Switchboard builders need to pull out a tray of fuses or breakers and push in another without unbolting anything behind it. Each pole of the tray needs a busbar tap-off connector clamp. It plugs onto the edge of an upright, undrilled copper bar and feeds a lead bolted on behind.

It is plugged a few times a year, off load, though the bar may be live. The air is dry and up to 50 °C. Insulation must be flame-rated V-0. The lead is a flexible bar 24 × 5 mm or a fine-stranded 120 mm² cable, clamped on the tray. Its palm reaches 10.5 mm past the bolt hole's centre.

This is a mid-priced product: buyers compare prices, but a failed pole stops a plant. The maker has presses, machining, moulding and assembly in house. Regular suppliers cast, extrude, heat-treat, plate and sell fasteners.

| Target or limit | Value |
|---|---|
| Volume | 20,000 poles a year |
| Rating | 250 A, 690 V AC |
| Resistance, bar to lead | 60 µΩ at most |
| Fault current past the tray's fuse | 25 kA peak |
| Clearance, creepage to the earthed tray (IEC 60947-1, 12 kV impulse) | 14 mm, 16 mm at least |
| Bar | 5 mm thick, up to 1 mm off centre, leaning up to 1° |
| Plugging depth | may vary by 4 mm |
| Force to plug or pull, greased | 60 N at most |
| Terminal | M8, 19 N·m |
| Hand on the lead | 200 N towards the bar or down |
| Room | 70 high, 50 wide, 110 mm long |
| Mass | 200 g at most |
| Carrier plate | 1.5 mm thick; slot 41.5 mm wide, open at one end, edges 45 mm long |
| Locating pegs at the pole's front | two, 2.5 mm thick, 2 mm long, 50.6 mm apart in height |

---

**What the jaw must hold**

Two demands pull against each other. A fault tries to blow the contact off the bar, which asks for force. The 60 N plugging limit asks for little.

Current squeezing into a contact spot repels it with about 10⁻⁷ × I² × 3, the 3 being an assumed constriction factor. At 25 kA one spot gives 188 N. Two spots sharing the current give 2 × 10⁻⁷ × 12,500² × 3 = 94 N. So I want two lands and a little over 100 N of grip.

At 60 µΩ the pole loses 250² × 60 × 10⁻⁶ = 3.75 W. I size the copper at about 3.5 A/mm², so some 71 mm².

**Choosing the layout**

| Question | Chosen | Rejected, and why |
|---|---|---|
| Jaw | one solid copper finger facing a steel leaf | Two solid fingers: each is 3 × 120,000 × 135 / 25³ = 3,100 N/mm, so 1,550 together. A bar 0.1 mm thicker would add 155 N. |
| What the spring pushes against | the finger itself | The case: over 100 N would rest on warm plastic, which creeps. |
| Finger to terminal | one folded strip | A bolted joint: some 20 mm of overlap makes the pole about 119 mm long, and adds a joint to the 60 µΩ. |
| Following the bar | the whole contact floats | A fixed terminal and an inner braid: two more joints. |
| Case | two halves, split on the bar's mid-plane | One tube: the contact needs a stop at each end, and these are undercuts for a core drawn lengthwise. |

The bar runs on above and below the pole, so a closed case cannot wrap the jaw. The case ends in an open nose, 28 mm beyond the block, and the jaw stands out of it.

**One strip from bolt to bar**

The contact is 4.76 mm (3/16 in) stock copper. The finger is 15 mm high: 15 × 4.76 = 71 mm², or 3.5 A/mm². The neck starts at the same section and the fold between them is 21 mm long. The copper weighs about 90 g, so doubling its section would break the 200 g limit.

The neck drops 5.7 mm below the terminal before the finger folds up from its edge. Without that drop the finger would end 3.6 mm above the nose's inner roof.

The finger leans 6° towards the bar, so that a crown of 16 mm radius touches and the bar's edge stays clear. A relief 5 mm wide and 0.5 mm deep splits the crown into two 5 mm lands.

**A leaf that stays elastic**

The bar opens the leaf from 2.3 to 5 mm. I estimate 46 N/mm, so 2.7 mm gives 124 N, or 115 to 133 N with the gap set within 0.2 mm.

Bending at the foot is 124 × 30.9 / (15 × 1.52² / 6) = 663 MPa, which suits strip of 1,300 MPa strength. A clamp plate puts that root ahead of the rivet holes. Without it, the section at the front hole would see 955 MPa before any stress concentration.

**Floating, but only so far**

The lug has 0.3 mm of play at each side, the neck and finger 0.65 mm. The jaw therefore swings about 1.2 mm each way, and 1.5 mm at its tips. With 0.6 mm above and below the lug, the set can also roll about 2°, though not with the full swing.

To catch the bar, each tip must stand 2.5 + 1 + 1.5 = 5.0 mm from the middle. The finger's tip stands at 5.4 mm and the leaf's at about 5.4 mm.

Plugging pushes the finger's heel against the block's rear wall. Pulling brings the neck against a rib in the nose. Side grooves 1.7 mm wide pass both forces to the carrier plate, and their closed ends locate the pole.

**Keeping 690 V inside**

A 5 mm lip laps the seam around the live space. Partitions separate that space from the two screws, which run in closed columns. Spigots 6.5 mm long carry the columns across the seam.

**Materials and processes at 20,000 a year**

| Piece | Material | Process | What it asks of the shape |
|---|---|---|---|
| Two shells | PA6-GF30 V0 | injection moulded, pulled along the screws | 0.5° draft, cored block, main walls 2.1 to 3.2 mm, no undercuts |
| Contact | copper ETP, silvered 20 µm | progressive die, then milling and drilling | bend radius of one thickness; 3.1 mm holes are drilled, being smaller than the strip is thick |
| Leaf spring | stainless spring steel 301 | progressive die, tumbled, stress relieved | radii of four thicknesses, bends across the grain |
| Clamp plate | structural steel S355, zinc plated | pierced and blanked | webs of at least one thickness |

Bought parts are two 3 × 14 rivets, two M3 × 40 socket screws and two M3 lock nuts. The screws clamp 35 mm and pass the 4 mm nuts by 1 mm. They get only 0.3 N·m, to spare the plastic under their heads.

**Putting it together**

1. Lay leaf and clamp plate on the finger, insert the rivets from the finger's back and upset them on the plate.
2. Set the jaw to 2.3 mm on a gauge.
3. Lay the set sideways into the nut shell.
4. Close the screw shell over it; the spigots enter before the lip.
5. Fit nuts and screws.
6. Grease the jaw, then check force, resistance and insulation.

**Checked against the brief**

| Target | Verdict |
|---|---|
| 20,000 a year, mid-priced | Processes suit the volume; not costed |
| 250 A, 50 °C air | To be tested for temperature rise |
| 60 µΩ | At risk: estimate 53 to 66, to be tested. Above 60, release waits for a contact of lower resistance |
| 25 kA peak | 94 N of lift against 115 N at least; to be type tested |
| Clearance 14, creepage 16 mm | Met to the plate: from the lug at the boss's mouth about 21 mm through air, 26 along the surface. The way through the seam to the pegs is to be measured along its surfaces, and tested. Live metal to a screw is about 16 through air, an estimate; 12 kV to be tested |
| Bar 1 mm off centre, leaning 1° | Each alone is met at the nominal gap: tips at about 5.4 mm, against 5.0 plus 0.1 for the lean; roll about 2°. With the smallest gap the leaf's tip is at about 5.1, so that case is to be tested. Both at once aren't shown: the offset uses up most of the play beside the finger, and a jaw that can't follow the lean may rest on one land, with 188 N of lift. The roll left at 1 mm has to be worked out before release, and that play enlarged if it is under 1° |
| Depth varying 4 mm | Met: 5.2 mm of flat bar passes the crown, end play deducted |
| 60 N, greased | Missed: at 124 N of grip, plugging is estimated at 60 N with friction 0.1 and 69 N with 0.15; at 133 N both are over the limit. Pulling is 2 × 0.15 × 124 = 37 N |
| M8, 19 N·m | Met with a second spanner on the bolt. Without it the case sees an estimated 65 MPa, to be tested. The lead's palm clears the boss by 1 mm, or 0.4 mm with the contact fully forward |
| 200 N on the lead | Lug: 200 × 11.5 / 94 = 24 MPa. The case and its rib are to be tested |
| Room 70 × 50 × 110 | Met: 60 × 44 × about 99 mm, unplugged |
| 200 g | Met: 164 g |
| Carrier plate, pegs | Met: grooves 1.7 × 1.5 × 45 mm; holes 2.7 mm across, through a 2.4 mm wall |
| V-0 | Not shown for the thinnest walls: the underside of the screw shell's boss is 0.8 mm thick beside the lip, and the supplier must confirm the grade's V-0 listing at that thickness |

The high plugging force is the price of holding on in a fault. The bar climbs the finger's crown as well as the leaf's, so both need larger radii, for gentler slopes at the same grip. The radii have to be worked out for 60 N with 133 N of grip and friction 0.15, and lengthen the jaw within the 11 mm left. A jaw that has lost its grease is worse: 2 × 0.4 × 124 = 99 N to pull.

Without a counter-hold, 19 N·m acts over some 38 mm and puts about 500 N on boss and nose. With sides of 2.2 mm I estimate 90 to 115 MPa at the root fillets, while moist polyamide bears about 100. Forgetting the spanner must not crack the insulation, so boss and nose are 32 mm wide, with sides of 3.2 mm. Their thinnest root, at the nose's throat, is then 2.4 mm thick instead of 1.8. Bending stress falls with the square of that: 115 × (1.8 / 2.4)² = 65 MPa. The lug passage is relieved at its mouth, so the lug bears 5.5 mm inside. The second spanner stays in the instructions, and the case is to be tested without it.

The float has a cost too. About 100 N sideways on the lead, 55 mm behind the bolt, could lift the finger off the bar. The lead must be laid without twist and clamped on the tray. The clamp has to sit close enough to the bolt to keep such a force off the contact, in a fault too, yet leave the lead slack enough for the float: a flexible bar hardly gives edgewise, so it needs bends up or down on the way. Place and bends are to be worked out for the tray's builder, and the grip checked with the lead clamped and the busbar 1 mm off centre.

The model below doesn't have the larger crown radii yet. Release waits for them, for the roll left at 1 mm off centre, for the V-0 listing, for the place of the lead's clamp and its bends, and for the seam's measurement and the tests above, with the plugging force measured too.

design.py (build123d, millimetres) builds the pieces and their assembly, and ends with product, the parts list, where each made piece names the folder of its shop programs. Its other words: bodies: what moves as one, the first standing still; joints: a tree, each at 0 in the pose drawn; after: joints that move first; holds_by: the pair that keeps a setting, or hand, or load; stops: copies that meet at the end of a range; order: each copy with the way it comes from, and how far; show: about six seconds of the product at work; stands: false if it is held, hung or bolted down; mounted: what a wall, door or bench holds; comes_out: pulls right out; prop: only held or worked on; part_of: the larger machine; limbs: a latch, tab or flap that bends as part of its piece; yearly: how many are made in a year; spec: the ratings, loads, sizes and flows of such a product; tools: tool points with their payload.

FILE: design.py
"""Single-pole plug-on busbar tap-off connector, 250 A, 690 V, for a flat bar 5 thick."""
from math import cos, degrees, radians, sin, sqrt, tan

from build123d import *


# Housing: x runs from the block's rear face to the bar, y from the seam, z from half height
block_l, block_w, block_h = 16, 44, 60
nose_l, nose_w, nose_h = 28, 32, 35
boss_l, boss_w, boss_top, boss_bottom = 17, 32, 1, -9.5  # sides of 3.2, as the nose's, bear the terminal bolt's torque
step_l, step_bottom = 7.5, -15.5
corner_r, edge_r, root_r = 0.9, 0.6, 1
wall = 2.4
draft_angle = 0.5
play = 0.3  # beside the lug and behind the heel
roll_play = 0.6  # above and below lug and finger: the jaw follows a bar that leans 2 degrees
swing_play = 0.65  # beside finger and neck: the jaw floats 1.2 each way
groove_x, groove_w, groove_depth, groove_l = 2.3, 1.7, 1.5, 45  # for a carrier plate 1.5 thick
peg_d, peg_pitch = 2.7, 50.6  # holes for locating pegs of 2.5
lip_w, lip_h, lip_play, lip_inset = 1.15, 5, 0.2, 3  # laps the seam for creepage
spigot_wall, spigot_h, spigot_lead, spigot_play = 1, 6.5, 0.4, 0.15  # lead the shells together and keep the screws 14 from live metal
rib_w, inner_r, throat_r, knee_r, floor_r = 2, 0.6, 4.5, 3.4, 2
bearing_x = -11.5  # the lug bears only from here inward, so that its bolt's torque does not prise the boss open

# Screws ISO 4762 M3 x 40 with lock nuts ISO 10511 M3, seated at 0.3 Nm
screw_x, screw_pitch = 10, 39
screw_d, screw_l, head_d, head_h, key_af, key_depth = 3, 40, 5.5, 3, 2.5, 1.65
nut_af, nut_h, collar_d, collar_h = 5.5, 2.4, 5.2, 1.6
screw_hole_d, head_seat_d, head_seat_depth = 3.4, 6.5, 3.3
nut_seat_af, nut_seat_depth = 5.75, 5.7
column_d, pad_d, pad_depth, seat_floor = 8.8, 10, 4.5, 2.5

# Contact: lug, joggle, neck, fold and finger from one half-hard copper strip. Its lead is flexible, and clamped on the tray
copper_t = 4.76
lug_l, lug_w, lug_top, lug_r = 20, 25, -2, 4
bolt_hole_d, bolt_edge = 8.4, 8.5  # lug M8, for a flexible bar 24 x 5 or a narrow-palm lug of 120 mm2, to 10.5 past the hole
neck_x, neck_r = -9.2, 2.5
joggle_x, joggle_angle, joggle_flat = -9, 36, 5
fold_r, fold_l = copper_t, 21
finger_h, finger_cant, heel_l = 15, 6, 2
crown_x, crown_r, lead_l = 50.5, 16, 10.5  # one arc
relief_d, relief_w, relief_depth = 25, 5, 0.5  # leaves two lands, which share a fault current and halve its lift

# Leaf spring: strip EN 10151 1.4310 +C1300, stress relieved at 350 C; it presses with about 120 N, the give of its clamp included
leaf_t, leaf_w, leaf_r = 1.52, 12.5, 6.1
arm_angle, flare_angle, flare_l = 20, 45, 6.5  # catches a bar 1 off centre at either end of the float
foot_w, foot_inset, rise_angle, taper_l = finger_h, 0.6, 66, 6
rest_gap = 2.3  # unplugged; set on a gauge to within 0.2 after riveting

# Clamp plate: roots the leaf ahead of its holes. Steel rivets DIN 660 3 x 14, drawn as set and listed by their grip
clamp_t, clamp_r = 2.66, 1.5
rivet_d, rivet_hole_d, rivet_head_d, rivet_head_h = 3, 3.1, 5.3, 1.8
rivet_edge, rivet_pitch = 4.5, 7.5

# Flat copper busbar, EN 13601
bar_t, bar_w, bar_h, bar_r = 5, 50, 110, 1  # a short length of it
stroke = 25

cheek = block_w / 2
inner_depth = lug_w / 2 + play
nose_end = block_l + nose_l
lug_end = -boss_l - lug_l
core_shift = (block_l - screw_x - column_d / 2) / 2
screw_places = [(screw_x, side * screw_pitch / 2) for side in (1, -1)]
joggle_drop = (2 * fold_r + copper_t) * (1 - cos(radians(joggle_angle))) + joggle_flat * sin(radians(joggle_angle))
neck_top = lug_top - joggle_drop
jaw_z = lug_top + finger_h / 2
rivet_grip = copper_t + leaf_t + clamp_t
foot_l = 2 * rivet_edge + rivet_pitch

# The finger's own plane: x along its inner face, from the start of the crown
finger_plane = Plane(Pos(crown_x, bar_t / 2 + crown_r) * Rot(Z=-finger_cant) * Pos(0, -crown_r))
heel = (wall + play - finger_plane.origin.X) / cos(radians(finger_cant))
fold_start = heel + heel_l
fold_end = fold_start + fold_l
foot_start = heel + foot_inset
rivet_places = [foot_start + rivet_edge + i * rivet_pitch for i in range(2)]


def on_finger(along, out, z=0):
    return finger_plane.from_local_coords((along, out, z))


def heading(angle):
    return Vector(1, 0).rotate(Axis.Z, angle)


def span(x0, x1, y0, y1, mode=Mode.ADD):
    with Locations(((x0 + x1) / 2, (y0 + y1) / 2)):
        Rectangle(x1 - x0, y1 - y0, mode=mode)


neck_root, neck_y, _ = on_finger(fold_start, -fold_r)
neck_front = on_finger(fold_end, copper_t).X + play
neck_side = swing_play - inner_depth
rib_x = neck_front + 2 * play
window_depth = on_finger(fold_end + 3 * play, copper_t).Y + swing_play


def drafted(sketch, start, end):
    """A sketch drawn out between two distances from the seam, narrowing on the way."""
    plane = Plane.XZ.offset(start)
    with BuildPart() as prism:
        with BuildSketch(plane):
            add(sketch)
        extrude(amount=end - start)
        draft(prism.faces().filter_by(Axis.Y, reverse=True), plane, draft_angle if end > start else -draft_angle)
    return prism.part


def shell_outside():
    """Half the housing as a solid: rear boss, nose and grooved block."""
    with BuildSketch() as boss:
        span(-boss_l, wall, boss_bottom, boss_top)
        span(-step_l, wall, step_bottom, boss_top)
        fillet(boss.vertices(), corner_r)
    with BuildSketch() as nose:
        span(block_l - wall, nose_end, -nose_h / 2, nose_h / 2)
        fillet(nose.vertices(), corner_r)
    with BuildSketch() as block:
        span(0, block_l, -block_h / 2, block_h / 2)
        fillet(block.vertices(), corner_r)
    with BuildPart() as body:
        for zone, width in (boss, boss_w), (nose, nose_w), (block, block_w):
            prism = drafted(zone.sketch, 0, width / 2)
            add(prism.fillet(edge_r, prism.faces().sort_by(Axis.Y)[0].edges()))
        front = body.faces().sort_by_distance((block_l, -nose_w / 2 - wall, 0))[0]
        fillet([e for e in front.edges() if abs(e.center().Z) <= nose_h / 2 and e.center().Y > -nose_w / 2 - wall], root_r)
        rear = body.faces().sort_by_distance((0, -boss_w / 2 - wall, 0))[0]
        fillet([e for e in rear.edges() if abs(e.center().Z) <= nose_h / 2 and -boss_w / 2 - wall < e.center().Y < -wall], root_r)
        with BuildSketch(Plane.XZ.offset(cheek)), Locations((groove_x, block_h / 2)):
            SlotOverall(2 * groove_l, groove_w, rotation=90)
        extrude(amount=-groove_depth, mode=Mode.SUBTRACT)
    return body.part


def rooms():
    """The hollows at the seam: lug passage, nose, and the block's three chambers."""
    with BuildSketch() as passage:
        span(-boss_l - wall, 2 * wall, lug_top - copper_t - roll_play, lug_top + roll_play)
        span(wall - step_l, 2 * wall, step_bottom + wall, lug_top + roll_play)
        floor, knee = passage.vertices().group_by(Axis.X)[1].sort_by(Axis.Y)
        fillet(knee, knee_r)
        fillet(passage.vertices().sort_by_distance(floor)[0], floor_r)
    with BuildSketch() as nose:
        span(screw_x, nose_end + wall, wall - nose_h / 2, nose_h / 2 - wall)
    with BuildSketch() as block:  # screw columns and partitions shut the live chamber off
        span(wall, block_l - wall, wall - block_h / 2, block_h / 2 - wall)
        fillet(block.vertices(), inner_r)
        with GridLocations(0, nose_h - wall, 1, 2):
            Rectangle(2 * block_l, wall, mode=Mode.SUBTRACT)
        with Locations(screw_places), Locations((column_d / 2, 0)):
            SlotOverall(2 * column_d, column_d, mode=Mode.SUBTRACT)
    return passage.sketch, nose.sketch, block.faces().sort_by(Axis.Y)


def column_cores(margin):
    """The hollows of both screw columns, grown by a margin."""
    with BuildSketch() as cores, Locations(screw_places):
        SlotCenterPoint((core_shift, 0), (0, 0), column_d - 2 * wall + 2 * margin)
    return cores.faces()


def half_shell(seat_depth, web_edge):
    """What both shells share."""
    passage, nose, chambers = rooms()
    with BuildSketch() as ribbed_nose:  # a rib across the nose stops the neck
        add(nose)
        span(rib_x, rib_x + rib_w, -nose_h / 2, nose_h / 2, Mode.SUBTRACT)
    with BuildSketch() as window:  # in that rib: guides the finger and ends its swing
        span(rib_x - wall, rib_x + rib_w + wall, lug_top - roll_play, lug_top + finger_h + roll_play)
    with BuildSketch() as pads:  # behind the groove and the screw seats
        span(0, groove_x + wall, block_h / 2 - groove_l - wall, block_h / 2)
        with Locations(screw_places):
            Circle(pad_d / 2)
    with BuildSketch() as web:  # carries the boss's roof through the block to the nose
        span(wall / 2, block_l + throat_r, boss_top - rib_w, boss_top)
    with BuildPart() as slot:  # the passage, relieved at its mouth
        add(drafted(passage, 0, lug_w / 2 + swing_play))
        with BuildSketch():
            Polygon((block_l, -inner_depth), (bearing_x, -inner_depth), (-boss_l, -boss_w / 2), (block_l, -boss_w / 2), align=None)
        extrude(amount=-block_h / 2, mode=Mode.SUBTRACT)
    core_depth = cheek - seat_depth - seat_floor
    with BuildPart() as cores:  # each ends in a funnel that leads the screw
        add([drafted(core, 0, core_depth) for core in column_cores(0)])
        with Locations(Plane.XZ), Locations(screw_places):
            Cone(core_depth, screw_d / 2, core_depth, align=(Align.CENTER, Align.CENTER, Align.MIN), mode=Mode.INTERSECT)
    outside = shell_outside()
    with BuildPart() as shell:
        add(outside)
        for chamber in chambers:
            pocket = drafted(chamber, 0, cheek - pad_depth)
            with BuildSketch(mode=Mode.PRIVATE) as floor:
                add(pocket.faces().sort_by(Axis.Y)[0].moved(Plane.XZ.offset(cheek - pad_depth).location.inverse()))
                add(pads.sketch, mode=Mode.SUBTRACT)
            add([pocket, drafted(floor.faces().sort_by(SortBy.AREA)[-1], cheek - pad_depth, cheek - wall)], mode=Mode.SUBTRACT)
        add(slot.part, mode=Mode.SUBTRACT)
        throat, mouth = (drafted(room, 0, inner_depth) for room in ribbed_nose.faces().sort_by(Axis.X))
        add([throat, drafted(window.sketch, 0, window_depth)], mode=Mode.SUBTRACT)
        add(mouth.fillet(inner_r, mouth.edges().group_by(Axis.Y)[0].filter_by(Axis.X).group_by(Axis.X)[-1]), mode=Mode.SUBTRACT)
        fillet(shell.edges().sort_by_distance((block_l - wall, -inner_depth, 0))[0], throat_r)
        add(drafted(web.sketch, cheek - wall, web_edge) & outside)
        add(cores.part, mode=Mode.SUBTRACT)
        with Locations(Plane.XZ), Locations(screw_places):
            Hole(screw_hole_d / 2)
        with Locations(Plane.YZ.offset(block_l)), GridLocations(0, peg_pitch, 1, 2):
            Hole(peg_d / 2, wall + play)
    return shell.part


def live_room(margin):
    """The outline of everything live at the seam, grown by a margin."""
    passage, nose, chambers = rooms()
    with BuildSketch() as room:
        add([passage, nose, chambers[1]])
        span(lip_inset - boss_l, nose_end - lip_inset, -block_h / 2, block_h / 2, Mode.INTERSECT)
        offset(amount=margin, kind=Kind.INTERSECTION)
    return room.sketch


def make_screw_shell():
    with BuildSketch() as seats, Locations(screw_places):
        Circle(head_seat_d / 2)
    with BuildSketch() as rebate:  # it spares the rib
        add(live_room(lip_w + lip_play))
        span(rib_x - wall, rib_x + rib_w + wall, wall + lip_play - nose_h / 2, lug_top, Mode.SUBTRACT)
    with BuildPart() as spigots:
        add([drafted(spigot, 0, -spigot_h) for spigot in column_cores(spigot_wall)])
        chamfer(spigots.edges().group_by(Axis.Y)[-1], spigot_lead)
        add([drafted(core, -spigot_h, 0) for core in column_cores(spigot_h * tan(radians(draft_angle)))], mode=Mode.SUBTRACT)
    with BuildPart() as shell:
        add(half_shell(head_seat_depth, lip_h + lip_play))
        add(drafted(rebate.sketch, 0, lip_h + lip_play), mode=Mode.SUBTRACT)
        add(spigots.part)
        add([drafted(seat, cheek, cheek - head_seat_depth) for seat in seats.faces()], mode=Mode.SUBTRACT)
    return shell.part


def make_nut_shell():
    passage, nose, chambers = rooms()
    with BuildSketch() as seats, Locations(screw_places):
        RegularPolygon(nut_seat_af / 2, 6, major_radius=False)
    with BuildSketch() as lips:
        add(live_room(lip_w))
        add([passage, nose, *chambers], mode=Mode.SUBTRACT)
    with BuildPart() as shell:
        add(half_shell(nut_seat_depth, inner_depth + play).mirror(Plane.XZ))
        add([drafted(socket, 0, -spigot_h - play) for socket in column_cores(spigot_wall + spigot_play)], mode=Mode.SUBTRACT)
        add([drafted(lip, 0, lip_h) for lip in lips.faces()])
        add([drafted(seat, -cheek, nut_seat_depth - cheek) for seat in seats.faces()], mode=Mode.SUBTRACT)
    return shell.part


def make_contact():
    mid_r = fold_r + copper_t / 2
    upper = Vector(joggle_x + mid_r * tan(radians(joggle_angle / 2)), lug_top - copper_t / 2)
    lower = upper + heading(-joggle_angle) * joggle_drop / sin(radians(joggle_angle))
    with BuildPart() as contact:
        with BuildSketch(Plane.XZ):
            with BuildLine():
                FilletPolyline((lug_end, upper.Y), upper, lower, (nose_end, lower.Y), radius=mid_r)
            trace(line_width=copper_t)
        extrude(amount=lug_w / 2, both=True)
        with BuildSketch() as plan:
            Polygon((lug_end, -lug_w / 2), (neck_root, -lug_w / 2), (neck_front, neck_side), (neck_front, -neck_r),
                    on_finger(fold_end, -fold_r), (neck_root, neck_y), (neck_x, neck_y), (neck_x, lug_w / 2), (lug_end, lug_w / 2), align=None)
            fillet([plan.vertices().sort_by_distance(p)[0] for p in ((neck_x, neck_y), (neck_front, -lug_w / 2))], neck_r)
            fillet(plan.vertices().group_by(Axis.X)[0], lug_r)
            with Locations((lug_end + bolt_edge, 0)):
                Circle(bolt_hole_d / 2, mode=Mode.SUBTRACT)
        extrude(amount=-block_h / 2, mode=Mode.INTERSECT)
        with BuildSketch(Plane(on_finger(fold_start, -fold_r, neck_top + fold_r), finger_plane.y_dir, finger_plane.x_dir)):
            Circle(fold_r + copper_t)
            Circle(fold_r, mode=Mode.SUBTRACT)
            span(0, fold_r + copper_t, -fold_r - copper_t, 0, Mode.INTERSECT)
            span(fold_r, fold_r + copper_t, 0, joggle_drop - fold_r)
        extrude(amount=fold_l)
        with BuildSketch(finger_plane.offset(lug_top)):  # the crown touches the bar and runs out as a lead-in
            span(heel, 0, 0, copper_t)
            with Locations((0, crown_r)):
                Circle(crown_r)
            span(heel, lead_l, 0, copper_t, Mode.INTERSECT)
        extrude(amount=finger_h)
        with Locations((crown_x, bar_t / 2 + relief_depth - relief_d / 2, jaw_z)):
            Cylinder(relief_d / 2, relief_w, mode=Mode.SUBTRACT)
        with Locations([Plane(on_finger(x, 0, jaw_z), z_dir=-finger_plane.y_dir) for x in rivet_places]):
            Hole(rivet_hole_d / 2)
    return contact.part


def leaf_path():
    """The leaf's middle line as it sits on the bar: foot, rise, arm and flare."""
    mid_r = leaf_r + leaf_t / 2
    centre = Vector(crown_x, -bar_t / 2 - leaf_t - leaf_r)
    setback = mid_r * tan(radians(arm_angle + flare_angle) / 2)
    crown = centre + heading(90 + arm_angle) * mid_r + heading(arm_angle) * setback
    ankle = on_finger(foot_start + foot_l + mid_r * tan(radians(rise_angle / 2)), -leaf_t / 2)
    knee = Axis(ankle, heading(-finger_cant - rise_angle)).intersect(Axis(crown, heading(arm_angle)))
    tip = crown + heading(-flare_angle) * (setback + flare_l)
    with BuildLine() as path:
        FilletPolyline(on_finger(foot_start, -leaf_t / 2), ankle, knee, crown, tip, radius=mid_r)
    return path.wire()


def make_leaf_spring():
    path = leaf_path()
    arm = Plane(path.order_edges()[4] @ 0 + (0, 0, jaw_z), heading(arm_angle), heading(arm_angle - 90))
    with BuildPart() as leaf:
        with BuildSketch(Plane.XY.offset(jaw_z)):
            trace(path, line_width=leaf_t)
        extrude(amount=foot_w / 2, both=True)
        with BuildSketch(arm):  # the arm narrows to the tongue inside the nose
            Polygon((0, foot_w / 2), (taper_l, leaf_w / 2), (path.length, leaf_w / 2), (path.length, foot_w / 2), align=None)
            mirror(about=Plane.XZ)
        extrude(amount=nose_w, both=True, mode=Mode.SUBTRACT)
        with Locations([Plane(on_finger(x, 0, jaw_z), z_dir=finger_plane.y_dir) for x in rivet_places]):
            Hole(rivet_hole_d / 2, leaf_t)
    return leaf.part


def make_clamp_plate():
    with BuildPart() as plate:
        with BuildSketch():
            RectangleRounded(foot_l, foot_w, clamp_r)
            with GridLocations(rivet_pitch, 0, 2, 1):
                Circle(rivet_hole_d / 2, mode=Mode.SUBTRACT)
        extrude(amount=clamp_t)
    return plate.part


def make_rivet():
    with BuildPart() as rivet:
        with BuildSketch(Plane.XZ):
            with BuildLine():
                dome = TangentArc((0, rivet_head_h), (rivet_head_d / 2, 0), tangent=(1, 0))
                Polyline(dome @ 1, (rivet_d / 2, 0), (rivet_d / 2, -rivet_grip / 2), (0, -rivet_grip / 2), dome @ 0)
            make_face()
        revolve(axis=Axis.Z)
        mirror(about=Plane.XY.offset(-rivet_grip / 2))
    return rivet.part


def make_screw():
    with BuildPart() as screw:
        Cylinder(head_d / 2, head_h, align=(Align.CENTER, Align.CENTER, Align.MIN))
        Cylinder(screw_d / 2, screw_l, align=(Align.CENTER, Align.CENTER, Align.MAX))
        rims = screw.edges().filter_by(GeomType.CIRCLE).sort_by(Axis.Z)
        chamfer([rims[0], rims[-1]], screw_d / 10)
        with BuildSketch(Plane.XY.offset(head_h)):
            RegularPolygon(key_af / 2, 6, major_radius=False)
        extrude(amount=-key_depth, mode=Mode.SUBTRACT)
    return screw.part


def make_nut():
    with BuildPart() as nut:
        with BuildSketch():
            RegularPolygon(nut_af / 2, 6, major_radius=False)
            Circle(screw_d / 2, mode=Mode.SUBTRACT)
        extrude(amount=nut_h)
        with BuildSketch(Plane.XY.offset(nut_h)):
            Circle(collar_d / 2)
            Circle(screw_d / 2, mode=Mode.SUBTRACT)
        extrude(amount=collar_h)
    return nut.part


def make_busbar():
    with BuildPart() as bar:
        with BuildSketch():
            RectangleRounded(bar_w, bar_t, bar_r)
        extrude(amount=bar_h)
    return bar.part


pole = Vector(0, 0, bar_h / 2)
leaf_root = on_finger(foot_start + foot_l, -leaf_t / 2, jaw_z)
leaf_swing = degrees((bar_t - rest_gap) / (crown_x - leaf_root.X))
off_crown = crown_x - nose_end + 2 * bar_r
closing_l = sqrt(2 * (leaf_r + leaf_t + bar_r) * (bar_t - rest_gap))
unplugging = [(0, 0), *[(off_crown + share * closing_l, share ** 2 * leaf_swing) for share in (0, 0.5, 1)]]

if __name__ == "__main__":
    rivet, screw, nut = make_rivet(), make_screw(), make_nut()
    assembly = Compound(children=[
        Location(pole) * make_nut_shell(),  # Nut shell-1
        Location(pole) * make_screw_shell(),  # Screw shell-1
        Location(pole) * make_contact(),  # Contact-1
        Location(pole) * make_leaf_spring(),  # Leaf spring-1
        Location(pole + on_finger(foot_start + foot_l / 2, -leaf_t, jaw_z), (90, -finger_cant, 0)) * make_clamp_plate(),  # Clamp plate-1
        *[Location(pole + on_finger(x, -leaf_t - clamp_t, jaw_z), (90, -finger_cant, 0)) * rivet for x in rivet_places],  # Rivet
        *[Location(pole + (x, head_seat_depth - block_w / 2, z), (90, 0, 0)) * screw for x, z in screw_places],  # Screw
        *[Location(pole + (x, block_w / 2 - nut_seat_depth, z), (-90, 0, 0)) * nut for x, z in screw_places],  # Nut
        Location((nose_end + bar_w / 2, 0, 0)) * make_busbar(),  # Busbar-1
    ])

product = {
    "name": "Busbar tap-off connector",
    "yearly": 20000,
    "part_of": "withdrawable tray of a low-voltage switchboard",
    "stands": False,
    "mounted": ["Nut shell-1", "Screw shell-1"],  # by their grooves, on the tray's carrier plate
    "pieces": {
        "Nut shell": {"folder": "nut_shell", "material": "PA6-GF30 V0", "finish": "#e4e4df plastic"},
        "Screw shell": {"folder": "screw_shell", "material": "PA6-GF30 V0", "finish": "#e4e4df plastic"},
        "Contact": {"folder": "contact", "material": "copper ETP", "finish": "silver"},
        "Leaf spring": {"folder": "leaf_spring", "material": "stainless spring steel 301", "finish": "stainless steel"},
        "Clamp plate": {"folder": "clamp_plate", "material": "structural steel S355", "finish": "zinc steel"},
        "Rivet": {"bought": f"RIVET {rivet_d}x{rivet_grip:g}"},
        "Screw": {"bought": f"ISO4762 M{screw_d}x{screw_l}", "finish": "zinc steel"},
        "Nut": {"bought": f"ISO10511 M{screw_d}", "finish": "zinc steel"},
        "Busbar": {"bought": f"flat copper busbar {bar_w} x {bar_t}, EN 13601", "material": "copper ETP", "finish": "copper", "prop": True},
    },
    # In service the bar stands still and the tray carries the connector, whose contact set floats in the shells
    "bodies": {"connector": ["Nut shell-1"], "bar": ["Busbar-1"]},
    "joints": [{"name": "unplug", "type": "slide", "on": "connector", "moves": "bar", "at": pole + (crown_x, 0, jaw_z),
                "axis": [1, 0, 0], "range": [0, stroke], "comes_out": True,
                "holds_by": ["leaf", "Busbar-1"]}],  # about 35 N of friction on leaf and finger; the tray's latch locks it
    "stops": [{"joint": "unplug", "at": 0, "between": ["Busbar-1", "Nut shell-1"]}],  # the tray's own stop comes first
    "limbs": [{"name": "leaf", "of": "Leaf spring-1", "at": leaf_root, "axis": [0, 0, 1], "range": [0, leaf_swing],
               "after": {"unplug": stroke},
               "box": [[leaf_root.X, -nose_w / 2, lug_top], [crown_x + 2 * lead_l, nose_w / 2, lug_top + finger_h]]}],
    "order": [
        {"put": ["Nut shell-1"]},
        {"group": "contact set", "steps": [
            {"put": ["Contact-1"]},
            {"put": ["Leaf spring-1"], "from": [0, 0, 1], "travel": 20},
            {"put": ["Clamp plate-1"], "from": [0, 0, 1], "travel": 20},
            {"put": ["Rivet-1", "Rivet-2"], "from": finger_plane.y_dir, "travel": 25}]},  # 5 of shank is then upset on the plate
        {"put": ["@contact set"], "from": [0, -1, 0], "travel": 30},
        {"put": ["Screw shell-1"], "from": [0, -1, 0], "travel": 30},
        {"put": ["Nut-1", "Nut-2"], "from": [0, 1, 0], "travel": 10},
        {"put": ["Screw-1", "Screw-2"], "from": [0, -1, 0], "travel": 50},
        {"put": ["Busbar-1"], "from": [1, 0, 0], "travel": stroke},  # in the switchboard
    ],
    "show": [{"move": {"unplug": travel, "leaf": swing}, "seconds": 0.75, "steady": True}
             for travel, swing in (*unplugging[1:], (stroke, leaf_swing), *unplugging[::-1])],
    # Ratings are targets for a type test; the 50 kA is conditional on a fuse on the tray that cuts off at 25 kA peak
    "spec": {"volts": 690, "amps": 250, "hz": 50, "ka": 50, "bil_kv": 12, "watts_lost": 4, "ip": "IP00", "grams": 164,
             "mates": [["Contact-1", "lug M8", pole + (lug_end + bolt_edge, 0, lug_top), [0, 0, 1]],
                       ["Contact-1", "jaw on a flat busbar 5 thick"],
                       ["Nut shell-1", "groove on a carrier plate 1.5 thick"], ["Screw shell-1", "groove on a carrier plate 1.5 thick"]],
             # Drawn with its tray, off load, from a bar that may be live; then the M8 bolt is undone
             "swap": {"pull": [-1, 0, 0], "grip": "Screw shell-1", "live": False, "tools": True},
             "loads": [  # plugging and pulling a dry jaw; a hand on the cable
                 *[{"on": "Contact-1", "newtons": 120, "way": [way, 0, 0], "at": pole + (crown_x, bar_t / 2, jaw_z)} for way in (-1, 1)],
                 *[{"on": "Contact-1", "newtons": 200, "way": way, "at": pole + (lug_end + bolt_edge, 0, lug_top)}
                   for way in ([1, 0, 0], [0, 0, -1])],
                 # 19 Nm on the terminal bolt, should the fitter not hold against it
                 *[{"on": shell, "newtons": 500, "way": [0, side, 0], "at": pole + (bearing_x, side * inner_depth, lug_top - copper_t / 2)}
                   for shell, side in (("Nut shell-1", 1), ("Screw shell-1", -1))]]},
}
